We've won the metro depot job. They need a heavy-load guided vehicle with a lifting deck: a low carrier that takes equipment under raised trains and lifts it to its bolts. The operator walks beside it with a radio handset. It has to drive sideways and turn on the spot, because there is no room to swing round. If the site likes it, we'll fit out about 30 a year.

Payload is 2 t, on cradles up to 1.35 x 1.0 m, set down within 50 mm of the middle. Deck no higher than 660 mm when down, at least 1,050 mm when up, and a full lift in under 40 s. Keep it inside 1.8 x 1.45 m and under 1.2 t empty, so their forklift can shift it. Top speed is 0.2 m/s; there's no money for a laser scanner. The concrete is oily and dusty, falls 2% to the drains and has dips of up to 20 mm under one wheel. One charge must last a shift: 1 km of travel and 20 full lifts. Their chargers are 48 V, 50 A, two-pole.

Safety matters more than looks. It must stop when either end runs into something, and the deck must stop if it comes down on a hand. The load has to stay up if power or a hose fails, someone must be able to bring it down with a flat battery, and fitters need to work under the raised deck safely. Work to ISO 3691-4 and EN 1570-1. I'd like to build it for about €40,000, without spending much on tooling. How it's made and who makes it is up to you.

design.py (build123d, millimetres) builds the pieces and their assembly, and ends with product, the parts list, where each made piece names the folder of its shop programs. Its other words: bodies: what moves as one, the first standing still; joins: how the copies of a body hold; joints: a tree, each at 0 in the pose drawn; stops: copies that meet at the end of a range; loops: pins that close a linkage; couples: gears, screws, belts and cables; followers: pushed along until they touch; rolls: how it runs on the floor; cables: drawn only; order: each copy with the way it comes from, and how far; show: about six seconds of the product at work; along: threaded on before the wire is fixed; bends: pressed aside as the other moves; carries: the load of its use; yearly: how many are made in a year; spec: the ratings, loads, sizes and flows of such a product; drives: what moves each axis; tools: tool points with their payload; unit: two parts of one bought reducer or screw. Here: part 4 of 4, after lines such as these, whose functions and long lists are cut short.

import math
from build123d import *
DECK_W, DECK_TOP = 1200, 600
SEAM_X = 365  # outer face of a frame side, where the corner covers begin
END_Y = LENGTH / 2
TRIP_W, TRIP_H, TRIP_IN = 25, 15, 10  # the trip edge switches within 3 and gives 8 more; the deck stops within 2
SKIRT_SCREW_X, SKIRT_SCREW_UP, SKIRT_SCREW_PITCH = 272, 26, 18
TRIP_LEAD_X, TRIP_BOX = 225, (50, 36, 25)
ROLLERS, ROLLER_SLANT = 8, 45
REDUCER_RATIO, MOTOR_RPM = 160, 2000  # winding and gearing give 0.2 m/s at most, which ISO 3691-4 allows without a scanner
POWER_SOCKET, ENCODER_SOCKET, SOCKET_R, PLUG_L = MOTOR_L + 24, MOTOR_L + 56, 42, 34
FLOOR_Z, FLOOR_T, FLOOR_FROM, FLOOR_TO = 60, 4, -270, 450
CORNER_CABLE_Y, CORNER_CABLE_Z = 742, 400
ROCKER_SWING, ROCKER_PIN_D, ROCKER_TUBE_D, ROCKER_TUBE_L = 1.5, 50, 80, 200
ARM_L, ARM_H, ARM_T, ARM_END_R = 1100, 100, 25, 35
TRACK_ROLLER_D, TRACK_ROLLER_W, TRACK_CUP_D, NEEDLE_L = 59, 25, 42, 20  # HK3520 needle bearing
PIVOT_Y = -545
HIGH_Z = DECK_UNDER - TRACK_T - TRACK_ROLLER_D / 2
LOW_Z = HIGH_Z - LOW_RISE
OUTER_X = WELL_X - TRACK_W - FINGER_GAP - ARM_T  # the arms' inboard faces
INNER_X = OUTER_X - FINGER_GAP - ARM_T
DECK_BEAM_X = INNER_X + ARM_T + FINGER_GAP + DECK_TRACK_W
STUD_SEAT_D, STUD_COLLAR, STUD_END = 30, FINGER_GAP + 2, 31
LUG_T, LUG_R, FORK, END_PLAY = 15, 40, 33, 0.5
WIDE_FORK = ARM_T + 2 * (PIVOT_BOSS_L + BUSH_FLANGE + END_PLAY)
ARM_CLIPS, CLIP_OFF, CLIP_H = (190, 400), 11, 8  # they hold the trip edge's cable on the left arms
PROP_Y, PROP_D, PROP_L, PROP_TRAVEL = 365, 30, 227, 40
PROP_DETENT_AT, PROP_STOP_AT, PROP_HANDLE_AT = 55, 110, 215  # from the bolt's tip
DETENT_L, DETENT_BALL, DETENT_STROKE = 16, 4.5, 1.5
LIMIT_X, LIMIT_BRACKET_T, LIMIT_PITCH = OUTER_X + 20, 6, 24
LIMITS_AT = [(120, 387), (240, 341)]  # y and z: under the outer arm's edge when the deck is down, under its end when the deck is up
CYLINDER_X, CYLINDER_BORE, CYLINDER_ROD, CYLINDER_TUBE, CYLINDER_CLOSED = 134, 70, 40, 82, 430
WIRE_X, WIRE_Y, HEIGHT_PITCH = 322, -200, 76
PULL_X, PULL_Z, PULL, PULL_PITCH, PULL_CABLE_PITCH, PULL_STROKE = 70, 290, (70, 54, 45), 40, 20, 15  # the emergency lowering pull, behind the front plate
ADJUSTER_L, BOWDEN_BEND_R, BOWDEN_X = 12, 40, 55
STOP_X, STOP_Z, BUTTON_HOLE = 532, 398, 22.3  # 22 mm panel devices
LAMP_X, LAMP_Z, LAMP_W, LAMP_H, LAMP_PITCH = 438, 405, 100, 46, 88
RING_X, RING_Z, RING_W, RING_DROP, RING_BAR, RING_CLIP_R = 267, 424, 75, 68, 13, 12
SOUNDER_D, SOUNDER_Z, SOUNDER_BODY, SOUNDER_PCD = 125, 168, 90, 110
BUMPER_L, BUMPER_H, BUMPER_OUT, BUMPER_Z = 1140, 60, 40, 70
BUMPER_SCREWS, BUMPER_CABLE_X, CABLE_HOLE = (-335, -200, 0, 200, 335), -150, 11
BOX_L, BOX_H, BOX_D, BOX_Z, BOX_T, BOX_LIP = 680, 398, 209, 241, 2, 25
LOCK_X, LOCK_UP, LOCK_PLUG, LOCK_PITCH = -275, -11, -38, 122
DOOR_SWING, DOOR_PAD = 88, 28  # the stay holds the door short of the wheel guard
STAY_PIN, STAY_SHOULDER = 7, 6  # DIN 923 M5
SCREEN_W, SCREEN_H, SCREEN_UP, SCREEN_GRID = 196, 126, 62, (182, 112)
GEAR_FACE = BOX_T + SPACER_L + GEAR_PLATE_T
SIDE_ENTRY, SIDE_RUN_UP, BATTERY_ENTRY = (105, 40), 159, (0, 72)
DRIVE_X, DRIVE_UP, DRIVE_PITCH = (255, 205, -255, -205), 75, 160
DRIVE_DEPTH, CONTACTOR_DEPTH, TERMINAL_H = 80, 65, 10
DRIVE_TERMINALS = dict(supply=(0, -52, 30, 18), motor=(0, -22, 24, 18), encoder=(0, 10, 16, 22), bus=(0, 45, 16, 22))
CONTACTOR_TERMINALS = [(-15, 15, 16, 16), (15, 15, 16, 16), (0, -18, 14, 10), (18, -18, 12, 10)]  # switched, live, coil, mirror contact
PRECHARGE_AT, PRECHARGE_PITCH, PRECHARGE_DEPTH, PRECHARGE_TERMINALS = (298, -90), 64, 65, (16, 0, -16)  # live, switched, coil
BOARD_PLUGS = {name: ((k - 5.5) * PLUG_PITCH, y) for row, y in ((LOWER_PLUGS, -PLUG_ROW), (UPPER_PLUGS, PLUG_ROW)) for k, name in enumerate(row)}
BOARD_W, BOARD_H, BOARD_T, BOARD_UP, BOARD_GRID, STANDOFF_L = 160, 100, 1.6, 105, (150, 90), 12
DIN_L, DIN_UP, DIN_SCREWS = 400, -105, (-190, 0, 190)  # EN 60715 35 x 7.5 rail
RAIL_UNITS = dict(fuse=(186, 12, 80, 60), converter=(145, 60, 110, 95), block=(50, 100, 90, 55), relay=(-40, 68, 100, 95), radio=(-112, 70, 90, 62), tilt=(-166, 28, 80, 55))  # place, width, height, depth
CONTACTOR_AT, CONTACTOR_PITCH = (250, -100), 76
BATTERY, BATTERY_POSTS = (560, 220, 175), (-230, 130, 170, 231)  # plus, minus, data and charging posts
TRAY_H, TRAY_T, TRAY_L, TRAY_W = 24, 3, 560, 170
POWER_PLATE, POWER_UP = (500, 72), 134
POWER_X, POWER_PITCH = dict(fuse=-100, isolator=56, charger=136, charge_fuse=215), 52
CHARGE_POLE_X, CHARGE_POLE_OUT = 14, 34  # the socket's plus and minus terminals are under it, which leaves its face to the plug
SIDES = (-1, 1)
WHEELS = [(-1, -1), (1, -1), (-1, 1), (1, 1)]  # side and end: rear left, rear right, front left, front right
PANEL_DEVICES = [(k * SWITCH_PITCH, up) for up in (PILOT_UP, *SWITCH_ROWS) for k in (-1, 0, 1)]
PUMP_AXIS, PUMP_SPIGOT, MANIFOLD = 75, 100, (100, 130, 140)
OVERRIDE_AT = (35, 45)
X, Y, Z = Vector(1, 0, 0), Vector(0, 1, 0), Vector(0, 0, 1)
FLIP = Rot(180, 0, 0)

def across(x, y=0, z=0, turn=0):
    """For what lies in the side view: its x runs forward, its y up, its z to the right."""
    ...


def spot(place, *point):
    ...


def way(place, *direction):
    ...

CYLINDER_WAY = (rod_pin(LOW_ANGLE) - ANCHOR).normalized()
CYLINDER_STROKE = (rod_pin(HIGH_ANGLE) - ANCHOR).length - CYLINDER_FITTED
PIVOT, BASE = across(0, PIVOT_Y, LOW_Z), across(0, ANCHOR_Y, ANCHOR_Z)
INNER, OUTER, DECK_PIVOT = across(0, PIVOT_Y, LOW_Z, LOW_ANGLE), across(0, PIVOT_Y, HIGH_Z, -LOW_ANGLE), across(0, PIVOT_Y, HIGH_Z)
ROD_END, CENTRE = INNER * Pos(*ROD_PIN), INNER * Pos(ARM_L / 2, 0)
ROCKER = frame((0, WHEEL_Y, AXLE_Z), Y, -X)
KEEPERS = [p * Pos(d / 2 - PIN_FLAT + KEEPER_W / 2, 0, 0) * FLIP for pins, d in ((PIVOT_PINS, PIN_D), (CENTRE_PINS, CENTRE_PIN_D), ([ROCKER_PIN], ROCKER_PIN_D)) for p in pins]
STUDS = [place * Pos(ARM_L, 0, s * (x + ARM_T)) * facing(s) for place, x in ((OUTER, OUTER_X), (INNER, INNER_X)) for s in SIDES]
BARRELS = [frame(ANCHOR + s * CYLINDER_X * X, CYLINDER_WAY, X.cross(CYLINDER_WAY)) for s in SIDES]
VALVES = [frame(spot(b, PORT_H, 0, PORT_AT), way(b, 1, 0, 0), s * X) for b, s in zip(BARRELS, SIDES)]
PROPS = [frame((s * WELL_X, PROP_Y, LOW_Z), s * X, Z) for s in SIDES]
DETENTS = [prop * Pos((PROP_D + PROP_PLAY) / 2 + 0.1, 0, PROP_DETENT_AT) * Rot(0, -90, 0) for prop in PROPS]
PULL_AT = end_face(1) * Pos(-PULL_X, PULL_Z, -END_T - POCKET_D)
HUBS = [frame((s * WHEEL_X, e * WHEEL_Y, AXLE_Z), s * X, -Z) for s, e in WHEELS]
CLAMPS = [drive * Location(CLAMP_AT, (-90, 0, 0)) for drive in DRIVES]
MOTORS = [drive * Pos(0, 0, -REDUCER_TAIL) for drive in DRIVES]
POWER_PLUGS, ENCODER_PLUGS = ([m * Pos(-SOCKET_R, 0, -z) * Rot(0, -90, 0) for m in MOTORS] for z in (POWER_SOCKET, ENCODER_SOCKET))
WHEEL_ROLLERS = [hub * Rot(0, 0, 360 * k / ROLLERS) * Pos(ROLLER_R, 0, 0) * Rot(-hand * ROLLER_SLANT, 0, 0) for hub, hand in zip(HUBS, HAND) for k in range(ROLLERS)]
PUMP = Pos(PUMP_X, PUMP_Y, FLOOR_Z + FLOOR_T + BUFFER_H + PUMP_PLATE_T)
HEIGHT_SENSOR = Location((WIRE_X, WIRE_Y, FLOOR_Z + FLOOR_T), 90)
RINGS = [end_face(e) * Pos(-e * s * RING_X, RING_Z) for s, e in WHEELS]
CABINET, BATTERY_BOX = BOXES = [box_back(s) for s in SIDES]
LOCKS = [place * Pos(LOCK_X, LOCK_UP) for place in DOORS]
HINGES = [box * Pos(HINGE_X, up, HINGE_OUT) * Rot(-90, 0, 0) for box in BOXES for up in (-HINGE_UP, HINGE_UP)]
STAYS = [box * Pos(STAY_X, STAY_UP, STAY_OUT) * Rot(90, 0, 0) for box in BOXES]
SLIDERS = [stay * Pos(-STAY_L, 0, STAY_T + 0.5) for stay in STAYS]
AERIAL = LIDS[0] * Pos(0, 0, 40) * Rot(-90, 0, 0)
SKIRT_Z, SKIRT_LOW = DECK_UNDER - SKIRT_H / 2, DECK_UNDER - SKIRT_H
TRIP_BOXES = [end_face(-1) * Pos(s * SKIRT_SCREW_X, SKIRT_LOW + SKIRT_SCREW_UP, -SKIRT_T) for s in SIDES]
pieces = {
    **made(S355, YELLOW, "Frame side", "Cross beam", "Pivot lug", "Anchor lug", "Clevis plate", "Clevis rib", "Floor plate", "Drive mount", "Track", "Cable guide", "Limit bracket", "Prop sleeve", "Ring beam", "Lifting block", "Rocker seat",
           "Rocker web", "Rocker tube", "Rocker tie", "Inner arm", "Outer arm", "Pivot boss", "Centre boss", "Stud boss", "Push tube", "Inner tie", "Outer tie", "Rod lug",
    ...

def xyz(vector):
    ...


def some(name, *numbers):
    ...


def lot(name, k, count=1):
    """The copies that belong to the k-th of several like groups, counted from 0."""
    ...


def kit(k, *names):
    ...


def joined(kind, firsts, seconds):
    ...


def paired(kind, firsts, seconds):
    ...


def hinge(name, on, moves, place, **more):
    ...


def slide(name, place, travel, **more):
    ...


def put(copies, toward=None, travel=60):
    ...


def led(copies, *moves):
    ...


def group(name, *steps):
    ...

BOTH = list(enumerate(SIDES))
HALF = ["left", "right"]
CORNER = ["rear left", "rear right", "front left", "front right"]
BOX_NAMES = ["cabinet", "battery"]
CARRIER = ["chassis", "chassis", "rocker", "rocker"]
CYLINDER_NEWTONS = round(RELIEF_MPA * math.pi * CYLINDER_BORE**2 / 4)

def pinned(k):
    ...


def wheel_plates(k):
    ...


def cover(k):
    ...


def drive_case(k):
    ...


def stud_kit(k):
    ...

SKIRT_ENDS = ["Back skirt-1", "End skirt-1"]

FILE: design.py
DECK_FRAME = [*lot("Deck beam", 0, 2), *lot("Side skirt", 0, 2), *SKIRT_ENDS, *lot("End rib", 0, 2), "Middle rib-1", *lot("Stringer", 0, 4), *lot("Outrigger", 0, 6), *lot("Deck lug", 0, 4), *lot("Deck track", 0, 4)]

bodies = {
    "chassis": ["Frame side-1"],
    "rocker": ["Rocker tube-1", "Grease nipple-11", *[c for k in (0, 1) for c in kit(k, "Rocker web", "Rocker tie", "Rocker pad", "Rocker bush")], *some("Drive mount", 3, 4), *drive_case(2), *drive_case(3)],
    **{f"{CORNER[k]} wheel": [*kit(k, "Wheel hub", "Reducer output"), *wheel_plates(k), *lot("Wheel screw", k, 8), *lot("Hub screw", k, 2 * ROLLERS), *lot("Roller axle", k, ROLLERS), *lot("Hub dowel", k, 2), *lot("Roller spacer", k, 2 * ROLLERS), *lot("Axle screw", k, 2 * ROLLERS)] for k in range(4)},
    **{f"{CORNER[k]} rotor": kit(k, "Motor rotor", "Reducer input", "Clamp screw") for k in range(4)},
    **{f"roller {n + 1}": kit(n, "Roller core", "Roller tyre") + lot("Roller bearing", n, 2) + lot("Roller seal", n, 2) for n in range(4 * ROLLERS)},
    "inner frame": [*lot("Inner arm", 0, 2), *lot("Centre boss", 0, 2), *lot("Cable clip", 1, 2), *lot("Clip screw", 1, 2), "Push tube-1", "Inner tie-1", *lot("Rod lug", 0, 4), *lot("Pivot boss", 0, 4), *lot("Pivot bush", 0, 4), *stud_kit(2), *stud_kit(3), *pinned(4), *pinned(5), *pinned(8), *pinned(9)],
    "outer frame": [*lot("Outer arm", 0, 2), *lot("Cable clip", 0, 2), *lot("Clip screw", 0, 2), "Outer tie-1", *some("Pivot bush", 5, 6), *lot("Centre bush", 0, 2), *stud_kit(0), *stud_kit(1)],
    **{f"track roller {k + 1}": kit(k, "Track roller", "Track bearing") for k in range(4)},
    "deck": [*DECK_FRAME, "Deck plate-1", "Deck mat-1", *lot("Deck screw", 0, 6), "Trip edge-1", *lot("Trip box", 0, 2), *lot("Skirt screw", 0, 4), *pinned(6), *pinned(7)],
    **{f"{HALF[k]} barrel": kit(k, "Cylinder barrel", "Holding valve") for k in (0, 1)},
    **{f"{HALF[k]} rod": kit(k, "Cylinder rod") for k in (0, 1)},
    **{f"{HALF[k]} prop": kit(k, "Prop bolt", "Prop handle", "Prop feeler") for k in (0, 1)},
    **{f"{HALF[k]} detent": kit(k, "Detent ball") for k in (0, 1)},
    "lowering handle": ["Lowering handle-1"],
    "cabinet door": ["Cabinet door-1", *lot("Window reveal", 0, 2), *lot("Hinge barrel", 0, 2), "Lock case-1", *lot("Lock screw", 0, 2), "Stay rail-1", "Door pad-1"],
    "battery door": ["Battery door-1", *lot("Hinge barrel", 1, 2), "Lock case-2", *lot("Lock screw", 1, 2), "Stay rail-2", "Door pad-2"],
    **{f"{BOX_NAMES[k]} stay": kit(k, "Door stay") + kit(k + 2, "Stay screw") + lot("Stay washer", k, 2) for k in (0, 1)},
    **{f"{BOX_NAMES[k]} latch": kit(k, "Lock plug", "Lock cam") for k in (0, 1)},
    **{f"{CORNER[k]} ring": kit(k, "Lashing ring") for k in range(4)},
}

FRAME_SIDES, BOX_SHELLS, DOOR_PANS = lot("Frame side", 0, 2), ["Cabinet-1", "Battery box-1"], ["Cabinet door-1", "Battery door-1"]
END_PLATES = ["Back plate-1", "Front plate-1"]

joins = [
    *joined("weld", FRAME_SIDES, [*END_PLATES, *lot("Ring beam", 0, 2), *lot("Cross beam", 0, 2), *lot("Clevis plate", 0, 2), *lot("Clevis rib", 0, 3), "Floor plate-1"]),
    *joined("weld", ["Clevis plate-1"], ["Clevis rib-1", "Floor plate-1"]),
    *joined("weld", ["Clevis plate-2"], some("Clevis rib", 2, 3)),
    *joined("weld", ["Cross beam-1"], lot("Pivot lug", 0, 4)),
    *joined("weld", ["Cross beam-2"], lot("Anchor lug", 0, 4)),
    *joined("weld", ["Frame side-1"], lot("Limit bracket", 0, 2)),
    ["Front plate-1", "Pull pocket-1", "weld"],
    *[j for k in (0, 1) for j in [
        *joined("weld", [FRAME_SIDES[k]], kit(k, "Drive mount", "Prop sleeve", "Rocker seat") + lot("Track", k, 2) + lot("Lifting block", k, 2)),
        *joined("weld", kit(k, "Ring beam"), some("Lifting block", k + 1, k + 3)),
        *joined("press", kit(k, "Prop handle"), kit(k, "Prop bolt", "Prop feeler")),
        *joined("weld", [END_PLATES[k]], kit(k, "Ring beam") + lot("Cable guide", k, 2) + lot("Ring clip", k, 2)),
        *joined("weld", kit(k, "Rocker web"), ["Rocker tube-1", *lot("Rocker tie", 0, 2), *some("Drive mount", 3, 4)]),
        [*kit(k, "Rocker tie", "Rocker pad"), "glue"],
        ["Rocker tube-1", *kit(k, "Rocker bush"), "press"],
        *joined("weld", kit(k, "Inner arm"), ["Push tube-1", "Inner tie-1", *lot("Pivot boss", k, 2), *kit(k, "Centre boss"), *kit(k + 2, "Stud boss")]),
        *joined("press", kit(k, "Inner arm"), lot("Pivot bush", k, 2) + kit(k + 2, "Roller stud")),
        *joined("weld", kit(k, "Outer arm"), ["Outer tie-1", *kit(k, "Stud boss")]),
        *joined("press", kit(k, "Outer arm"), kit(k + 4, "Pivot bush") + kit(k, "Centre bush", "Roller stud")),
        *joined("weld", kit(k, "Deck beam"), [*SKIRT_ENDS, *lot("End rib", 0, 2), "Middle rib-1", *lot("Deck track", k, 2), *lot("Outrigger", k, 3)]),
        *joined("weld", kit(k, "Side skirt"), SKIRT_ENDS + lot("Outrigger", k, 3)),
        *joined("weld", lot("Stringer", k, 2), [*kit(k, "End rib"), "Middle rib-1"]),
        *joined("weld", [BOX_SHELLS[k]], lot("Box lid", k, 2)),
        *joined("press", [BOX_SHELLS[k]], lot("Clinch nut", k, 4)),
        *joined("weld", [DOOR_PANS[k]], lot("Hinge barrel", k, 2) + kit(k, "Stay rail")),
        [DOOR_PANS[k], *kit(k, "Door pad"), "glue"],
        [*kit(2 * k, "Box lid"), *kit(k, "Stay lug"), "weld"],
    ]],
    *joined("weld", ["Push tube-1"], lot("Rod lug", 0, 4)),
    *paired("press", lot("Pivot boss", 0, 4), lot("Pivot bush", 0, 4)),
    *paired("press", lot("Stud boss", 0, 4), lot("Roller stud", 0, 4)),
    *paired("press", lot("Track roller", 0, 4), lot("Track bearing", 0, 4)),
    *paired("snap", lot("Circlip", 0, 4), lot("Roller stud", 0, 4)),
    *joined("weld", ["End rib-1"], lot("Deck lug", 0, 4)),
    ["Deck mat-1", "Deck plate-1", "glue"],
    *joined("glue", ["Trip edge-1"], SKIRT_ENDS + lot("Side skirt", 0, 2)),
    ["Screen glass-1", "Screen case-1", "glue"],
    *[j for n in range(4 * ROLLERS) for j in [[*kit(n, "Roller tyre", "Roller core"), "overmould"], *joined("press", kit(n, "Roller core"), lot("Roller bearing", n, 2) + lot("Roller seal", n, 2))]],
    *[j for k in range(4) for j in [
        [*cover(k), *kit(k, "Guard rail"), "weld"],
        [*cover(k), *kit(k, "Corner foot"), "weld"],
        *joined("weld", kit(k, "Guard return"), kit(k, "Guard rail", "Cover foot")),
        [*kit(k, "Hinge leaf", "Hinge pin"), "weld"],
        *joined("press", kit(k, "Wheel hub"), lot("Hub dowel", k, 2)),
        [*kit(k, "Motor rotor", "Reducer input"), "clamp"],
    ]],
    *paired("press", END_PLATES, lot("Cable grommet", 0, 2)),
    *paired("glue", lot("Buffer rubber", 0, 4) * 2, lot("Buffer stud", 0, 8)),  # vulcanised
    *paired("snap", lot("Safety edge", 0, 2), lot("Bumper rail", 0, 2)),
    *joined("weld", ["Cabinet door-1"], lot("Window reveal", 0, 2)),
    *joined("press", ["Box lid-1"], some("Clinch nut", 9, 11)),
    *joined("press", ["Box lid-2"], some("Clinch nut", 10, 12)),
    *joined("snap", ["Cabinet-1"], [*lot("Grommet", 0, 2), "Edge guard-1"]),
    ["Battery box-1", "Grommet-3", "snap"],
    ["Box lid-4", "Battery tray-1", "weld"],
    *joined("snap", ["Mounting rail-1"], ["Control fuse-1", "Converter-1", "Distribution block-1", "Safety relay-1", "Radio receiver-1", "Tilt sensor-1"]),
]

joints = [
    *[hinge(f"{CORNER[k]} wheel", CARRIER[k], f"{CORNER[k]} wheel", across(*spot(HUBS[k]))) for k in range(4)],
    *[hinge(f"{CORNER[k]} rotor", CARRIER[k], f"{CORNER[k]} rotor", across(*spot(MOTORS[k]))) for k in range(4)],
    *[hinge(f"roller {n + 1}", f"{CORNER[n // ROLLERS]} wheel", f"roller {n + 1}", place) for n, place in enumerate(WHEEL_ROLLERS)],
    hinge("rocker", "chassis", "rocker", ROCKER, range=[-ROCKER_SWING, ROCKER_SWING], holds_by="load"),
    *[j for k, s in BOTH for j in [
        hinge(f"{HALF[k]} anchor", "chassis", f"{HALF[k]} barrel", BASE * Pos(0, 0, s * CYLINDER_X)),
        {"name": f"{HALF[k]} lift", "type": "slide", "on": f"{HALF[k]} barrel", "moves": f"{HALF[k]} rod", "at": xyz(spot(BARRELS[k], 0, 0, CYLINDER_CLOSED / 2)), "axis": xyz(CYLINDER_WAY), "range": [0, round(CYLINDER_STROKE, 1)]},
    ]],
    hinge("scissor foot", "chassis", "inner frame", PIVOT),
    hinge("scissor centre", "inner frame", "outer frame", CENTRE),
    hinge("deck pivot", "outer frame", "deck", DECK_PIVOT),
    *[hinge(f"track roller {k + 1}", "outer frame" if k < 2 else "inner frame", f"track roller {k + 1}", STUDS[k] * Pos(0, 0, STUD_COLLAR + TRACK_ROLLER_W / 2)) for k in range(4)],
    *[j for k in (0, 1) for j in [
        slide(f"{HALF[k]} prop", PROPS[k] * Pos(0, 0, PROP_DETENT_AT) * FLIP, PROP_TRAVEL, after={"left lift": round(CYLINDER_STROKE, 1)}, holds_by=kit(k, "Detent ball", "Prop bolt")),
        slide(f"{HALF[k]} detent", DETENTS[k] * FLIP, DETENT_STROKE),
    ]],
    *[j for k in (0, 1) for j in [
        hinge(f"{BOX_NAMES[k]} door", "chassis", f"{BOX_NAMES[k]} door", HINGES[2 * k], range=[0, DOOR_SWING], after={f"{BOX_NAMES[k]} latch": 90}, holds_by=kit(2 * k, "Stay washer") + kit(k, "Stay rail")),
        hinge(f"{BOX_NAMES[k]} stay", "chassis", f"{BOX_NAMES[k]} stay", STAYS[k] * Pos(0, 0, STAY_SHOULDER / 2)),
        hinge(f"{BOX_NAMES[k]} latch", f"{BOX_NAMES[k]} door", f"{BOX_NAMES[k]} latch", LOCKS[k] * Pos(0, LOCK_PLUG), range=[0, 90], holds_by=kit(k, "Lock case", "Lock plug")),
    ]],
    slide("lowering handle", PULL_AT, PULL_STROKE, holds_by="hand"),
    *[hinge(f"{CORNER[k]} ring", "chassis", f"{CORNER[k]} ring", RINGS[k] * Pos(0, 0, RING_BAR / 2 + 1) * Rot(0, -90, 0), slack=True) for k in range(4)],
]

stops = [
    {"joint": "rocker", "at": ROCKER_SWING, "between": ["Drive mount-3", "Frame side-1"]},
    {"joint": "rocker", "at": -ROCKER_SWING, "between": ["Drive mount-4", "Frame side-2"]},
    *[stop for k in (0, 1) for stop in [
        {"joint": f"{HALF[k]} lift", "at": 0, "between": kit(k, "Deck beam", "Rest pad")},
        *[{"joint": f"{HALF[k]} prop", "at": at, "between": kit(k, "Prop bolt", "Prop screw")} for at in (0, PROP_TRAVEL)],
        {"joint": f"{BOX_NAMES[k]} door", "at": DOOR_SWING, "between": kit(k, "Stay rail") + kit(k + 2, "Stay screw")},
    ]],
]

loops = [
    *[{"between": [f"{HALF[k]} rod", "inner frame"], "at": xyz(spot(ROD_END, 0, 0, s * CYLINDER_X)), "axis": xyz(X)} for k, s in BOTH],
    # Each roller has 1 mm of play in its track; the lower pair bear on the upper flat while the cylinders carry the deck
    *[{"between": ["chassis" if k < 2 else "deck", f"track roller {k + 1}"], "type": "slot", "at": xyz(spot(STUDS[k], 0, 0, STUD_COLLAR + TRACK_ROLLER_W / 2)), "axis": xyz(X), "along": xyz(Y)} for k in range(4)],
    *[{"between": [f"{BOX_NAMES[k]} door", f"{BOX_NAMES[k]} stay"], "type": "slot", "at": xyz(spot(SLIDERS[k], 0, 0, STAY_SHOULDER / 2)), "axis": xyz(Z), "along": xyz(Y)} for k in (0, 1)],
]


def cable(d, finish, *route, radius=None):
    """Straight runs between corners, which are rounded to that radius or to four diameters. A body's name says what carries the corners that follow it."""
    body, corners, through = "chassis", [], []
    for item in route:
        if isinstance(item, str):
            body = item
        else:
            corners.append((body, Vector(item)))
    runs = [(b - a).normalized() for (_, a), (_, b) in zip(corners, corners[1:])]
    for (body, at), come, go in zip(corners, runs[:1] + runs, runs + runs[-1:]):
        lead = (radius or 4 * d) * math.tan(math.radians(come.get_angle(go) / 2))
        through += [[body, xyz(at - lead * come), xyz(come)], [body, xyz(at + lead * go), xyz(go)]] if lead > 0.01 else [[body, xyz(at), xyz(go)]]
    return {"d": d, "finish": finish, "through": through}


def cab(*point):
    return spot(CABINET, *point)


def bat(*point):
    return spot(BATTERY_BOX, *point)


def lead(terminal, height):
    """From a terminal in the cabinet straight out to that height above its back."""
    return [cab(*terminal), cab(*terminal[:2], height)]


def jumper(d, finish, start, end, height, *between):
    return cable(d, finish, *lead(start, height), *[cab(*point, height) for point in between], *lead(end, height)[::-1])


def outgoing(terminal, height, lane):
    """From a terminal through the slot in the cabinet's back, which it leaves at y = lane."""
    return [*lead(terminal, height), cab(-lane, 0, height)]


def over_floor(lane, d):
    return [(FLOOR_DROP_X, lane, BOX_Z), (FLOOR_DROP_X, lane, FLOOR_Z + FLOOR_T + d / 2 + 0.5)]


def on_board(name):
    return BOARD_PLUGS[name][0], BOARD_UP + BOARD_PLUGS[name][1], GEAR_FACE + STANDOFF_L + BOARD_T


def on_drive(k, terminal, x=0):
    return DRIVE_X[k] + x, DRIVE_UP + DRIVE_TERMINALS[terminal][1], GEAR_FACE + DRIVE_DEPTH + TERMINAL_H


def on_contactor(k, x=0, up=0):
    return CONTACTOR_AT[0] + CONTACTOR_TERMINALS[k][0] + x, CONTACTOR_AT[1] + CONTACTOR_TERMINALS[k][1] + up, GEAR_FACE + CONTACTOR_DEPTH + TERMINAL_H


def on_precharge(k):
    return PRECHARGE_AT[0], PRECHARGE_AT[1] + PRECHARGE_TERMINALS[k], GEAR_FACE + PRECHARGE_DEPTH + TERMINAL_H


def on_charger(pole, up=POWER_UP - POWER_PITCH / 2 + 8 - TERMINAL_H):
    """pole: 1 for plus, -1 for minus."""
    return bat(CHARGER_X + pole * CHARGE_POLE_X, up, GEAR_FACE + CHARGE_POLE_OUT)


def on_rail(name, x, up):
    """up: 1 for the upper row of terminals, -1 for the lower."""
    middle, _, h, depth = RAIL_UNITS[name]
    return middle + x, DIN_UP + up * (h / 2 - 6), GEAR_FACE + depth - 18


def on_device(k, up):
    return PANEL_DEVICES[k][0], PANEL_DEVICES[k][1] + up * 12, BOX_D + BOX_T - 45


def rear_motor(k, d, finish, terminal, height, lane, x, plug):
    end, floor = spot(plug, 0, 0, PLUG_L), FLOOR_Z + FLOOR_T + d / 2 + 0.5
    knee = end + way(plug) * ((228 - end.Z) / way(plug).Z)
    return cable(d, finish, *outgoing(on_drive(k, terminal), height, lane), *over_floor(lane, d), (x, lane, floor), (x, -250, floor), (x, -300, knee.Z), (x, -370, knee.Z), (end.X, -432, knee.Z), knee, end)


def front_motor(k, d, finish, terminal, height, lane, x, y, plug):
    end = spot(plug, 0, 0, PLUG_L)
    return cable(d, finish, *outgoing(on_drive(k, terminal), height, lane), (x, lane, BOX_Z), (x, lane + 75, 305), (x, y, 305), (end.X, y, 305), "rocker", (end.X, end.Y, 330), end)


def cylinder_lines(k, s, lane):
    nut, plug, override = spot(VALVES[k], 45, 0, 18), spot(VALVES[k], 37, 0, 56), spot(VALVES[k], -25 - ADJUSTER_L, 0, 18)
    port, pull, barrel = spot(PUMP, s * 25, -MANIFOLD[1] / 2 - 22, 100), pull_end(k + 1), f"{HALF[k]} barrel"
    return [cable(12, BLACK, port, (port.X, 110, port.Z), (s * 228, -10, 86), (s * 228, -318, 86), barrel, (s * 228, nut.Y, nut.Z), nut),  # compact DN6 hose, 225 bar, least bend radius 40
            bowden(pull, (pull.X, 135, pull.Z), (pull.X, 135, 80), (pull.X, 70, 80), (s * BOWDEN_X, -10, 80), (s * BOWDEN_X, -318, 80), barrel, (s * BOWDEN_X, override.Y, override.Z), override),
            cable(5, GREY, *outgoing(on_board(f"{HALF[k]} valve"), 70 - 8 * s, lane), *over_floor(lane, 5), (s * 208, lane, 67), (s * 208, -335, 67), barrel, (s * 208, plug.Y, plug.Z), plug)]


def pull_end(k):
    return spot(PULL_AT, (1 - k) * PULL_CABLE_PITCH, 0, -PULL[2] - ADJUSTER_L)


def bowden(*route):
    return cable(5, "black plastic", *route, radius=BOWDEN_BEND_R)


def trip_lines():
    """From the trip edge to its two boxes, and from the left one between the left arms, round their centre boss, to the safety relay. The right box holds the 8k2 resistor."""
    y, z, lane = TRIP_IN + TRIP_W / 2 - END_Y, SKIRT_LOW + SKIRT_SCREW_UP, -58
    outer, inner = (lambda along, up: spot(OUTER, along, up, CLIP_H / 2 - OUTER_X)), (lambda along, up: spot(INNER, along, -up, -CLIP_H / 2 - INNER_X - ARM_T))
    run = [(ARM_CLIPS[0] - 50, CLIP_OFF), (ARM_CLIPS[1] + 40, CLIP_OFF), (ARM_L / 2 - 40, 48), (ARM_L / 2 + 62, 48)]
    past_fork = -INNER_X - (ARM_T + WIDE_FORK) / 2 - LUG_T - 8
    start, terminal = spot(TRIP_BOXES[0], 0, 0, -TRIP_BOX[2]), on_rail("relay", -27, 1)
    return [*[cable(4, YELLOW_SHEATH, "deck", (s * TRIP_LEAD_X, y, SKIRT_LOW), (s * TRIP_LEAD_X, y, z), (s * (SKIRT_SCREW_X - TRIP_BOX[0] / 2), y, z)) for s in SIDES],
            cable(4.5, YELLOW_SHEATH, "deck", start, start + 30 * Y, (-190, -690, SKIRT_LOW - 4), (-190, -615, SKIRT_LOW - 4), (-190, PIVOT_Y, HIGH_Z),
                  "outer frame", *[outer(*point) for point in run], "inner frame", *[inner(*point) for point in run[::-1]], spot(INNER, 80, 0, past_fork),
                  "chassis", (past_fork, PIVOT_Y, LOW_Z), (-330, PIVOT_Y, LOW_Z), (-330, -470, 360), (-330, -400, BOX_Z + 15), (-330, lane, BOX_Z + 15), cab(-lane, 15, 126), cab(terminal[0], 15, 126), cab(*terminal[:2], 126), cab(*terminal))]


def end_lines(e):
    """The six leads of one end: through the cabinet's side, over the left wheel and along the end plate."""
    end, (up, out) = "rear" if e < 0 else "front", SIDE_ENTRY
    lines = []
    for name, row, column in (("left stop", 1, 1), ("right stop", 0, 1), ("edge", -1, 1), ("left lamp", 1, -1), ("right lamp", 0, -1), ("sounder", -1, -1)):
        x, y, z = -SEAM_X - out - 3 * column, e * (CORNER_CABLE_Y + 3 * column), CORNER_CABLE_Z + 6 * row
        run, drop, low = SIDE_RUN_UP + 6 * row, e * (300 + 6 * row), BOX_Z + up + 6 * row
        under_prop = [(x, drop, BOX_Z + run), (x, drop, low), (x, e * 410, low), (x, e * 500, z)]
        if "stop" in name or "edge" in name:
            at = 12 - 6 * row
            start = on_rail("relay", -e * at, 1)
            inside = [*lead(start, 134), cab(start[0], 40, 134), cab(-e * (140 + at), run, 134), cab(-e * (140 + at), run, out + 3)]
        else:
            start = on_board(f"{end} {name}")
            inside = [*lead(start, 68 + 6 * row), cab(start[0] - e * 36, run, 68 + 6 * row), cab(-e * 132, run, out - 3)]
        outside = {
            "left stop": [(x, e * 600, z), (-STOP_X, e * 680, STOP_Z), (-STOP_X, e * (END_Y - 45), STOP_Z)],
            "left lamp": [(x, e * 640, z), (-LAMP_X, e * 690, LAMP_Z), (-LAMP_X, e * END_Y, LAMP_Z)],
            "right lamp": [(x, y, z), (SEAM_X, y, z), (LAMP_X, y, LAMP_Z + 2), (LAMP_X, e * END_Y, LAMP_Z + 2)],
            "right stop": [(x, y, z), (STOP_X - 10, y, z)],
            "sounder": [(x, y, z), (0, y, z), (0, y, SOUNDER_Z + 30)],
            "edge": [(x, y, z), (-e * BUMPER_CABLE_X, y, z), (-e * BUMPER_CABLE_X, y, BUMPER_Z), (-e * BUMPER_CABLE_X, e * (END_Y + 8), BUMPER_Z)],
        }[name]
        lines.append(cable(4.5, YELLOW_SHEATH if "stop" in name or "edge" in name else GREY, *inside, *under_prop, *outside))
    return lines


def limit_line(k, name, lane, x):
    y, z = LIMITS_AT[k][0], LIMITS_AT[k][1] + 3
    return cable(4, GREY, *outgoing(on_board(name), 62 + 8 * k, lane), (x, lane, BOX_Z), *[(x, lane + 70, z - 56)][:k], (x, y, z - 56), (42 - LIMIT_X, y, z - 56), (42 - LIMIT_X, y, z), (20 - LIMIT_X, y, z))


def battery_line(d, finish, start, x, up, inside, lane):
    floor, z = FLOOR_Z + FLOOR_T + d / 2 + 0.5, BOX_Z + BATTERY_ENTRY[1] + up
    return cable(d, finish, *start, (-FLOOR_DROP_X, x, z), (-FLOOR_DROP_X, x, floor), (200, x, floor), (100, lane, floor), *over_floor(lane, d)[::-1], *inside[::-1])


RED, BLACK, GREY, ORANGE, GREEN, VIOLET, YELLOW_SHEATH = (f"{colour} rubber" for colour in ("red", "black", "grey", "orange", "green", "#6a3d9a", "yellow"))
FLOOR_DROP_X = -300
POST_UP, POST_OUT = BOX_T + TRAY_H - BOX_H / 2 + BATTERY[1] + 12, BOX_T + 130
LUG_UP = POST_UP - 5
FUSE_X, ISOLATOR_X, CHARGER_X, CHARGE_FUSE_X = POWER_X.values()
PACK_OVERRIDE = spot(PUMP, *OVERRIDE_AT, MANIFOLD[2] + ADJUSTER_L)
RELAY_POSTS = [spot(PUMP, x, -37, PUMP_AXIS + 78) for x in (-192, -170, -148)]

# Supply rails
#   48 V, 200 A: battery, main fuse, isolator, contactor's live side; 35 mm2.
#   48 V charging, 50 A: the battery's charging post, a 60 A fuse, the socket's plus; the socket's minus, the battery's minus post; two single cores of 16 mm2.
#   48 V switched, 125 A at most: contactor, distribution block; four servo drives (7 A, 15 A peak; 20 A fuse, 2 x 4 mm2) and the pump (45 A; 60 A fuse, 16 mm2).
#   24 V, 15 A: converter, fed through a 15 A fuse from the contactor's live side; board, safety relay, screen, radio, sensors, lamps and sounders.
#   24 V from the safety relay, behind the board's 8 A fuse: SAFE (2.2 A) for the drives' logic and brakes, RAISE (1.3 A) for the pump relay and the lowering valve, LOWER (2.3 A) for the three valves.
#     RAISE and LOWER are live only while the handset's lever is held that way, so no fault of the board moves the deck. Two more outputs work precharge relay and contactor, each through a yellow cable of its own.
#     RAISE and LOWER each feed the proportional lowering valve through a diode. While the pump runs, that valve spills part of its flow to the tank, so the deck also creeps upward.
#   5 V, 0.5 A: converter on the board; processor and CAN transceiver.
# Drivers and inputs
#   Wheel motor and brake: its servo drive, orange cable of 4 x 2.5 + 2 x 0.5 mm2, 30 A plug. Encoder: the same drive, green cable.
#   Pump motor: its starting relay, worked by the board. Holding valves, lowering valve, lamps, sounders, pilots: transistors on the board, grey cables.
#   Limit switches, pressure sensor, buttons, selectors: inputs of the board, grey cables. Drives, screen, radio, tilt and height sensors, battery: CAN, violet cables.
#   The grey and yellow cables have two cores or more, so each carries its own return.
#   The low limit switch is normally open: the drives only creep unless it gives 24 V and the height sensor too reads the deck down. A cut lead, a dead sensor or two that disagree mean creep.
#   The high limit switch is normally closed: a cut lead stops the pump.
#   Stop buttons, safety edges and the radio's stop contact: safety relay, yellow cables. It drops all its outputs, and brakes and holding valves close by spring.
#   Trip edge: safety relay, yellow cable. It cuts LOWER alone, so the deck stops and can still be raised off what it met.
#   Reset (third button) and the contactor's mirror contact: safety relay, yellow cables. It re-arms only on reset, with the contactor open, and precharges the drives first.
#   Back-off (a spring-return button on the handset): the radio's fourth contact, safety relay, yellow cable. While it is held, 5 s at most, a pressed edge is muted and the carrier creeps away from it.
#   The three selectors (mode, speed, jog) latch, and mute nothing.
# Without power, the handle in the front plate's pocket lowers the deck while it is pulled: its Bowden cables lift both holding valves and the pack's lowering valve off their seats.
# No hose lies between a cylinder and its holding valve.
cables = [
    cable(11, RED, bat(BATTERY_POSTS[0], POST_UP, POST_OUT), bat(BATTERY_POSTS[0], POWER_UP, POST_OUT), bat(FUSE_X - 36, POWER_UP, POST_OUT), bat(FUSE_X - 36, POWER_UP, GEAR_FACE + 40)),
    cable(11, RED, bat(FUSE_X + 36, POWER_UP, GEAR_FACE + 40), bat(FUSE_X + 36, POWER_UP, 125), bat(ISOLATOR_X - 38, POWER_UP, 125), bat(ISOLATOR_X - 38, POWER_UP, GEAR_FACE + 55), radius=40),
    battery_line(11, RED, [bat(ISOLATOR_X + 38, POWER_UP, GEAR_FACE + 55), bat(ISOLATOR_X + 38, POWER_UP, 175), bat(-7, BATTERY_ENTRY[1] - 3, 175)], -7, -3, outgoing(on_contactor(1, -2), 158, -41), -41),
    battery_line(11, BLACK, [bat(BATTERY_POSTS[1] - 10, LUG_UP, POST_OUT), bat(7, BATTERY_ENTRY[1] - 3, POST_OUT)], 7, -3, outgoing(on_rail("block", 3, 1), 104, 8), 8),
    battery_line(5, VIOLET, [bat(BATTERY_POSTS[2], POST_UP, POST_OUT), bat(BATTERY_POSTS[2], 85, POST_OUT), bat(130, 81, 92), bat(0, 81, 92)], 0, 9, outgoing(on_board("battery"), 62, -28), -28),
    cable(8, RED, bat(BATTERY_POSTS[3], POST_UP, POST_OUT), bat(CHARGE_FUSE_X + 16, POWER_UP, POST_OUT), bat(CHARGE_FUSE_X + 16, POWER_UP, GEAR_FACE + 40)),
    cable(8, RED, bat(CHARGE_FUSE_X - 16, POWER_UP, GEAR_FACE + 40), bat(CHARGE_FUSE_X - 16, POWER_UP, 100), bat(CHARGE_FUSE_X - 16, 69, 100), on_charger(1, 69), on_charger(1)),
    cable(8, BLACK, on_charger(-1), on_charger(-1, LUG_UP), bat(BATTERY_POSTS[1], LUG_UP, POST_OUT - 10)),
    jumper(3, RED, on_contactor(1, 6, 6), on_precharge(0), 103), jumper(3, RED, on_contactor(0, 6, -6), on_precharge(1), 103, (255, -101), (280, -101)),
    jumper(11, RED, on_contactor(0), on_rail("block", 42, 1), 140),
    jumper(4, RED, on_contactor(1, 6), on_rail("fuse", 0, 1), 108, (255, -50), (205, -45)),
    jumper(4, RED, on_rail("fuse", 0, -1), on_rail("converter", 7, -1), 118),
    jumper(4, BLACK, on_rail("block", 42, -1), on_rail("converter", -18, -1), 114),
    *[jumper(9, BLACK, on_rail("block", x, 1), on_drive(k, "supply"), 144, *between) for k, x, between in ((0, 29, [(215, -40)]), (1, 17, []), (2, -21, [(-215, -50)]), (3, -10, []))],
    *[rear_motor(k, 11, ORANGE, "motor", height, lane, x, POWER_PLUGS[k]) for k, height, lane, x in ((0, 150, -120, -38), (1, 186, -89, 38))],
    *[rear_motor(k, 6, GREEN, "encoder", height, lane, x, ENCODER_PLUGS[k]) for k, height, lane, x in ((0, 197, -109, -20), (1, 163, -100, 20))],
    *[front_motor(k, 11, ORANGE, "motor", height, lane, x, y, POWER_PLUGS[k]) for k, height, lane, x, y in ((2, 150, 113, -300, 420), (3, 186, 82, -262, 375))],
    *[front_motor(k, 6, GREEN, "encoder", height, lane, x, y, ENCODER_PLUGS[k]) for k, height, lane, x, y in ((2, 197, 102, -286, 405), (3, 163, 93, -276, 390))],
    *cylinder_lines(0, -1, -131), *cylinder_lines(1, 1, -78),
    bowden(pull_end(0), pull_end(0) - 150 * Y, (PACK_OVERRIDE.X, PACK_OVERRIDE.Y + 80, PULL_Z), (PACK_OVERRIDE.X, PACK_OVERRIDE.Y, PULL_Z), PACK_OVERRIDE),
    *[cable(8, finish, *outgoing(on_rail("block", x, 1), height, lane), (post.X, lane, BOX_Z), (post.X, post.Y - 40, post.Z), post) for finish, x, height, lane, post in ((RED, -44, 122, 68, RELAY_POSTS[0]), (BLACK, -33, 104, 48, RELAY_POSTS[2]))],
    cable(5, GREY, *outgoing(on_board("pump"), 62, 58), (RELAY_POSTS[1].X, 58, BOX_Z), RELAY_POSTS[1] - 40 * Y, RELAY_POSTS[1]),
    *[cable(5, GREY, *outgoing(on_board(name), 62, lane), (x, lane, BOX_Z), (x, 130, BOX_Z), (x, top.Y, top.Z + 30), top + 30 * Z, top) for name, lane, x, top in (("lowering", 38, -125, spot(PUMP, 0, 30, MANIFOLD[2] + 50)), ("pressure", 30, -115, spot(PUMP, 0, -20, MANIFOLD[2] + 50)))],
    limit_line(0, "low limit", 124, -335), limit_line(1, "high limit", 132, -322),
    cable(5, VIOLET, *outgoing(on_board("height"), 54, -70), *over_floor(-70, 5), (243, -70, 67), (243, -120, 67), (243, WIRE_Y, 100), spot(HEIGHT_SENSOR, 0, 55, 36)),
    {"d": 1, "finish": "steel", "through": [["chassis", xyz(spot(HEIGHT_SENSOR, 0, 0, 84)), xyz(Z)], ["deck", [DECK_BEAM_X + 2, WIRE_Y, SKIRT_LOW], xyz(Z)]]},  # the height sensor's wire
    jumper(5, GREY, on_rail("converter", -18, 1), on_board("supply"), 114, (62, -20)),
    jumper(4, GREY, on_rail("converter", 0, -1), on_rail("relay", 15, -1), 124, (110, -170), (10, -170)),
    jumper(4, YELLOW_SHEATH, on_rail("relay", 0, -1), on_contactor(2), 130, (0, -180), (200, -180)),
    jumper(4, YELLOW_SHEATH, on_rail("relay", -15, -1), on_contactor(3), 138, (-30, -188), (268, -188)),
    jumper(4, YELLOW_SHEATH, on_rail("relay", 27, 1), on_device(5, -1), 136, (-13, -96)),
    jumper(4, YELLOW_SHEATH, on_rail("relay", 27, -1), on_precharge(2), 144, (20, -172), (PRECHARGE_AT[0], -172)),
    jumper(5, YELLOW_SHEATH, on_rail("radio", 0, -1), on_rail("relay", -27, -1), 114),
    jumper(5, YELLOW_SHEATH, on_rail("relay", 0, 1), on_board("safety"), 116),
    jumper(5, VIOLET, on_board("radio"), on_rail("radio", 20, 1), 82, (-19, 30), (-19, -30), (-60, -30)),
    jumper(4, VIOLET, on_rail("radio", -20, -1), on_rail("tilt", 0, -1), 85),
    cable(3, BLACK, *lead(on_rail("radio", -20, 1), 95), cab(-135, 130, 95), cab(0, 170, 95), cab(0, 170, 40), spot(AERIAL, 0, 0, -12)),
    *[line for k, end in ((1, "rear"), (3, "front")) for line in (jumper(5, VIOLET, on_board(f"{end} drives"), on_drive(k, "bus", -4 * (2 - k)), 140), jumper(5, VIOLET, on_drive(k, "bus", 4 * (2 - k)), on_drive(k - 1, "bus"), 130))],
    cable(5, VIOLET, *lead(on_board("screen"), 100), cab(-18, SCREEN_UP, 100), cab(-18, SCREEN_UP, BOX_D + BOX_T - 34)),
    *[line for row, name in enumerate(("pilots", "buttons", "selectors")) for line in (
        jumper(4, GREY, on_board(name), on_device(3 * row, 1), 150, *([(6 * row - 9, 60), (6 * row - 9, PANEL_DEVICES[3 * row][1] + 23), (-36, PANEL_DEVICES[3 * row][1] + 23)] if row else [(BOARD_PLUGS[name][0], 60), (-20, 20)])),
        *[jumper(4, GREY, on_device(3 * row + n, up), on_device(3 * row + n + 1, up), 150) for n, up in ((0, -1), (1, 1))])],
    *end_lines(-1), *end_lines(1), *trip_lines(),
]


def pinning(k, *onward, reach=100):
    """A pin goes in; its keeper slides into the slot and is screwed down. onward: the way out of the well."""
    out = way(KEEPERS[k])
    first = ["Rocker pin-1"] if k == 10 else pinned(k)[-1:]
    return [put(first, -out if k in (8, 9) else out, reach), led(kit(k, "Keeper"), 6 * way(KEEPERS[k], 1, 0, 0), 40 * out, *onward), led(lot("Keeper screw", k, 2), 40 * out, *onward),
            *([led(kit(k, "Grease nipple"), (-25 if k in (8, 9) else 25) * out, *onward)] if k < 10 else [])]


def studding(k):
    out = way(STUDS[k])
    return [put(kit(k, "Roller stud"), out, 100), *[put(kit(k, name), -out) for name in ("Stud washer", "Stud nut")], *[put(kit(k, name), out) for name in ("Track bearing", "Track roller", "Track shim", "Circlip")]]


def panel_device(k, kind, block, front, out):
    return [put(kit(k, f"{kind} collar") + front, out), put(kit(k, f"{kind} nut"), -out, 30), put(kit(k, f"{kind} {block}"), -out, 30)]


def roller(n):
    out = way(WHEEL_ROLLERS[n])
    ends = lambda name, travel: [put([f"{name}-{2 * n + i + 1}"], s * out, travel) for i, s in BOTH]
    return [group(f"roller {n + 1}", put(kit(n, "Roller core")), put(kit(n, "Roller tyre"), out, 170), *ends("Roller bearing", 40), *ends("Roller seal", 10), put(kit(n, "Roller axle"), out, 180), *ends("Roller spacer", 15)),
            put([f"@roller {n + 1}"], way(WHEEL_ROLLERS[n], 1, 0, 0), 100), *ends("Axle screw", 50)]


def wheel(k):
    out = way(HUBS[k])
    plates = [step for i, s in BOTH for step in (put(kit(2 * k + i, "Hub dowel"), s * out, 30), put([wheel_plates(k)[i]], s * out), put(lot("Hub screw", 2 * k + i, ROLLERS), s * out, 40))]
    return [group(f"{CORNER[k]} drive", put(kit(k, "Reducer housing", "Reducer output", "Reducer input", "Reducer seal") + lot("Reducer bearing", k, 2)),
                  put(kit(k, "Motor stator", "Motor rotor", "Motor brake", "Motor encoder"), -out), put(lot("Motor screw", k, 4), -out, 240), put(kit(k, "Clamp screw"), way(CLAMPS[k]), 80)),
            put([f"@{CORNER[k]} drive"], out, 560), put(lot("Reducer screw", k, 8), out, 250), led(kit(k, "Motor plug", "Encoder plug"), 15 * way(POWER_PLUGS[k]), 45 * Y if k < 2 else 15 * Z),
            group(f"{CORNER[k]} wheel", put(kit(k, "Wheel hub")), *plates, *[step for n in range(k * ROLLERS, (k + 1) * ROLLERS) for step in roller(n)]),
            put([f"@{CORNER[k]} wheel"], out, 220), put(lot("Wheel screw", k, 8), out, 140)]


def box_shell(k):
    box = BOXES[k]
    lids = [[group(f"lid {n}", put([f"Box lid-{n}"]), put(some("Clinch nut", 8 + n, 10 + n), X, 20)), put([f"@lid {n}"], up * Z)] if k == 0 else [put([f"Box lid-{n + 2}"], up * Z)] for n, up in ((1, 1), (2, -1))]
    return [put([BOX_SHELLS[k]]), put(lot("Clinch nut", k, 4), way(box, -1, 0, 0), 20), *lids[0], *lids[1], put(kit(k, "Stay lug"), way(box))]

def door_hanging(k):
    out, along = way(BOXES[k]), way(BOXES[k], 1, 0, 0)
    lining = [put(["Window reveal-1"], -out), put(["Window reveal-2"], -out)] if k == 0 else []
    return [group(f"{BOX_NAMES[k]} door", put([DOOR_PANS[k]]), *lining, put(kit(k, "Stay rail"), -out), *[put(kit(n, "Hinge pin", "Hinge barrel"), along) for n in (2 * k, 2 * k + 1)], put(lot("Hinge leaf", k, 2), -out),
                  put(kit(k, "Lock case", "Lock plug"), out), put(kit(k, "Lock cam"), -out), put(lot("Lock screw", k, 2), -out, 30), put(kit(k, "Door pad"), -out)),
            put(kit(k, "Door stay"), out),
            group(f"{BOX_NAMES[k]} slider", put(kit(k + 2, "Stay screw")), *[put([washer], Z, 20) for washer in lot("Stay washer", k, 2)[::-1]]), put([f"@{BOX_NAMES[k]} slider"], -Z, 30), put(kit(k, "Stay screw"), -Z, 30),
            led([f"@{BOX_NAMES[k]} door"], 14 * along, 120 * out), put(lot("Hinge screw", k, 4), along, 40)]


def corner(k):
    s, e = WHEELS[k]
    return [group(f"{CORNER[k]} cover", put(cover(k)), put(kit(k, "Guard rail"), -e * Y), put(kit(k, "Guard return"), -Z), put(kit(k, "Cover foot", "Corner foot"), -s * X),
                  *panel_device(k, "Stop", "contacts", kit(k, "Stop head"), e * Y), put(kit(k, "Lamp base", "Lamp lens"), e * Y), put(lot("Lamp screw", k, 2), e * Y, 30)),
            put([f"@{CORNER[k]} cover"], s * X, 320), put(lot("Cover screw", k, 2) + lot("Foot screw", k, 2) + lot("Foot screw", k + 4, 2), s * X, 300)]


LENSES = ["Orange lens-1", "Green lens-1", "Fault lens-1"]

order = [
    put(["Frame side-1"]),
    *[step for k, name in enumerate(["Pivot lug", "Anchor lug"]) for step in [
        group(f"cross beam {k + 1}", put(kit(k, "Cross beam")), *[put(lot(name, i, 2), s * X, 260) for i, s in BOTH]), put([f"@cross beam {k + 1}"], X)]],
    put(["Floor plate-1", *lot("Clevis rib", 0, 3), *lot("Limit bracket", 0, 2)], X),
    put(lot("Clevis plate", 0, 2), X, 750),
    put(["Frame side-2"], X),
    *[put(lot("Lifting block", k, 2), -s * X) for k, s in BOTH],
    *[step for k, s in BOTH for step in [
        put(kit(k, "Prop sleeve", "Drive mount"), s * X), put(lot("Track", k, 2), -s * X), put(kit(k, "Rocker seat"), -Z),
        group(f"end plate {k + 1}", put([END_PLATES[k]]), put(kit(k, "Ring beam"), -s * Y, 80), put(lot("Cable guide", k, 2) + ["Pull pocket-1"] * k, -s * Y, 80), *[put(kit(n, "Ring clip", "Lashing ring"), s * Y) for n in (2 * k, 2 * k + 1)]), put([f"@end plate {k + 1}"], s * Y, 100)]],
    group("rocker", put(["Rocker tube-1"]), *[put(kit(k, "Rocker web"), s * Y) for k, s in BOTH], put(lot("Rocker tie", 0, 2), Z), *[put(kit(k + 2, "Drive mount"), s * X) for k, s in BOTH],
          *[put(kit(k, "Rocker bush"), s * Y, 70) for k, s in BOTH], put([*lot("Rocker pad", 0, 2), "Grease nipple-11"], Z, 100)),
    put(["@rocker"], -Z, 300),
    *pinning(10, reach=260),
    group("cabinet", *box_shell(0), put(["Grommet-1"], Y, 20), put(["Grommet-2"], -Y, 20), put(["Edge guard-1"], X, 20), put(["Aerial-1"], Z), put(["Aerial nut-1"], -Z, 30)),
    put(["@cabinet"], -X),
    put(lot("Spacer", 0, 6), -X, 30),
    group("switchgear", put(["Gear plate-1"]), put([*lot("Servo drive", 0, 4), "Contactor-1", "Precharge relay-1", "Mounting rail-1", *lot("Standoff", 0, 4)], -X), put([*lot("Gear screw", 0, 12), *lot("Rail screw", 0, 3), "Controller board-1"], -X, 110),
          put(["Control fuse-1", "Converter-1", "Distribution block-1", "Safety relay-1", "Radio receiver-1", "Tilt sensor-1", *lot("Board screw", 0, 4)], -X, 110)),
    put(["@switchgear"], -X, 240),
    put(lot("Box screw", 0, 6), -X, 240),
    group("operator panel", put(["Operator panel-1"]), put(["Screen case-1", "Screen glass-1"], -X), put(lot("Screen screw", 0, 4), X),
          *[step for k in range(3) for device in (("Pilot", "block", LENSES[k:k + 1]), ("Button", "contacts", kit(k, "Button cap")), ("Selector", "contacts", kit(k, "Selector knob"))) for step in panel_device(k, *device, -X)]),
    put(["@operator panel"], -X, 80),
    put(lot("Panel screw", 0, 4), -X, 30),
    group("battery box", *box_shell(1), put(["Battery tray-1"], Z, 30), put(["Grommet-3"], -X, 20)),
    put(["@battery box"], X),
    put(some("Spacer", 7, 8), X, 30),
    group("power plate", put(["Power plate-1"]), put(["Main fuse-1", "Isolator-1", "Charge socket-1", "Charge fuse-1"], X), put(some("Gear screw", *range(13, 21)), X, 80)),
    put(["@power plate"], X, 240),
    put(some("Box screw", 7, 8), X, 240),
    put(["Battery-1"], X, 240),
    put(lot("Battery screw", 0, 4), X, 240),
    *door_hanging(0), *door_hanging(1),
    *[step for k in range(4) for step in wheel(k)],
    *[put(kit(k, "Buffer rubber", "Buffer stud") + kit(k + 4, "Buffer stud"), Z, 420) for k in range(4)],
    put(lot("Buffer nut", 0, 4), -Z, 30),
    group("power pack", put(["Pump manifold-1", "Pump motor-1", "Pump tank-1"]), *[put(lot("Pack screw", k, 4), s * X, 360) for k, s in BOTH], put(["Pump plate-1"], -Z), put(lot("Pump screw", 0, 2), -Z, 40)),
    led(["@power pack"], 30 * Z, -330 * Y, 400 * Z),
    put(lot("Buffer nut", 1, 4), Z, 30),
    put(["Height sensor-1"], Z, 420),
    put(["Low limit switch-1", "High limit switch-1"], X),
    put(lot("Sensor screw", 0, 2) + lot("Limit screw", 0, 4), Z, 20),
    *[step for k, s in BOTH for step in [led(kit(k, "Prop bolt"), -s * 280 * X, 150 * Z), put(kit(k, "Prop handle"), Z, 140), put(kit(k, "Prop screw", "Detent body", "Detent ball"), Z, 30), put(kit(k, "Prop feeler"), Z, 40)]],
    led(["Lowering pull-1", "Lowering handle-1"], -80 * Y, 250 * Z),
    put(lot("Pull screw", 0, 2), Y, 70),
    group("scissor", put(["Outer tie-1"]), *[put(kit(k, name), s * X) for name in ("Outer arm", "Stud boss") for k, s in BOTH], *[put(kit(k + 4, "Pivot bush") + kit(k, "Centre bush"), -s * X, 40) for k, s in BOTH], *studding(0), *studding(1),
          put(lot("Cable clip", 0, 2), X, 20), put(lot("Clip screw", 0, 2), X, 20),
          group("inner frame", put(["Push tube-1"]), *[put(lot("Rod lug", k, 2), s * X, 140) for k, s in BOTH], put(["Inner arm-1"], -X), put(["Inner tie-1"], X), put(["Inner arm-2"], X), *[put(kit(k, "Centre boss") + kit(k + 2, "Stud boss"), s * X) for k, s in BOTH],
                *[put(some(name, k + 1, k + 3), s * X, 40) for name in ("Pivot boss", "Pivot bush") for k, s in BOTH], *studding(2), *studding(3), put(lot("Cable clip", 1, 2), -X, 20), put(lot("Clip screw", 1, 2), -X, 20)),
          put(["@inner frame"], Z, 300), *pinning(8), *pinning(9)),
    led(["@scissor"], 50 * Y, 400 * Z),
    *pinning(0, 300 * Z), *pinning(1, 300 * Z),
    *[step for k in (0, 1) for step in [group(f"{HALF[k]} cylinder", put(kit(k, "Cylinder barrel", "Cylinder rod")), put(kit(k, "Holding valve"), way(VALVES[k]))), led([f"@{HALF[k]} cylinder"], (0, -12, 20), 450 * Z), *pinning(2 + k, 450 * Z), *pinning(4 + k, -80 * Y, 300 * Z)]],
    *[step for k, s in BOTH for step in [put(some("Rest pad", k + 1, k + 3), Z, 200), put(lot("Rest screw", k, 2) + lot("Rest screw", k + 2, 2), -s * X, 50)]],
    *[step for k in range(4) for step in corner(k)],
    put(["Rating plate-1"], -Y),
    put(lot("Rivet", 0, 4), -Y, 20),
    *[step for k, e in BOTH for step in [put(kit(k, "Cable grommet"), -e * Y, 20), put(kit(k, "Sounder", "Bumper rail"), e * Y), put(lot("Sounder screw", k, 4) + lot("Bumper screw", k, 5), e * Y, 30), put(kit(k, "Safety edge"), e * Y)]],
    group("deck frame", put(["Deck beam-1"]), put([*lot("End rib", 0, 2), "Middle rib-1"], X), put(["Deck beam-2"], X), put(lot("Stringer", 0, 4), Z), put(lot("Deck lug", 0, 4), Y), *[put(lot("Deck track", k, 2), -s * X) for k, s in BOTH],
          *[put(lot(name, k, count), s * X) for name, count in (("Outrigger", 3), ("Side skirt", 1)) for k, s in BOTH], *[put([SKIRT_ENDS[k]], e * Y) for k, e in BOTH],
          put(lot("Trip box", 0, 2), Z), put(lot("Skirt screw", 0, 4), -Y, 30), put(["Trip edge-1"], -Z)),
    led(["@deck frame"], -50 * Y, 200 * Z),
    *pinning(6), *pinning(7),
    put(["Deck plate-1"], Z), put(lot("Deck screw", 0, 6), Z), put(["Deck mat-1"], Z),
]

product = {
    "name": "Omnidirectional lifting carrier, 2 t",
    "yearly": 30,
    "pieces": pieces,
    "bodies": bodies,
    "joins": joins,
    "joints": joints,
    "stops": stops,
    "loops": loops,
    "followers": [{"joint": f"{HALF[k]} detent", "between": kit(k, "Detent ball", "Prop bolt"), "toward": -1} for k in (0, 1)],
    "bends": [kit(k, "Rocker pad", "Rocker seat") for k in (0, 1)],
    "couples": [{"follows": f"{CORNER[k]} rotor", "drive": f"{CORNER[k]} wheel", "ratio": REDUCER_RATIO, "between": kit(k, "Reducer input", "Reducer output"), "unit": True} for k in range(4)],
    "rolls": {"along": xyz(Y), "wheels": [[f"{CORNER[k]} wheel", *lot("Roller tyre", k, ROLLERS)] for k in range(4)]},
    "drives": [
        *[{"joint": f"{CORNER[k]} wheel", "by": kit(k, "Motor stator", "Motor rotor"), "rated": 175, "peak": 360, "speed": 6 * MOTOR_RPM / REDUCER_RATIO, "brake": True} for k in range(4)],
        # One pump feeds both cylinders, which only push; the deck's weight draws them in, and their brake is the holding valve
        *[{"joint": f"{HALF[k]} lift", "by": kit(k, "Cylinder barrel", "Cylinder rod"), "rated": CYLINDER_NEWTONS, "peak": CYLINDER_NEWTONS, "speed": 6.5, "brake": True} for k in (0, 1)],
    ],
    "tools": [{"on": "Deck mat-1", "at": [0, 0, DECK_TOP], "payload_kg": 2000}],
    "carries": [{"on": ["Deck mat-1"], "newtons": 19620}],
    "cables": cables,
    "order": order,
    "show": [{"light": True, "seconds": 0.3}, {"move": {"roll": 440}, "seconds": 1.5}, {"move": {"left lift": round(CYLINDER_STROKE, 1)}, "seconds": 2}, {"move": {"roll": 450}, "seconds": 0.6}, {"move": {"left lift": 0}, "seconds": 1.5}, {"move": {"roll": 0}, "seconds": 1.5}],
    "spec": {"size": [1290, 1630, DECK_TOP], "grams": 900000, "volts": 48},
}
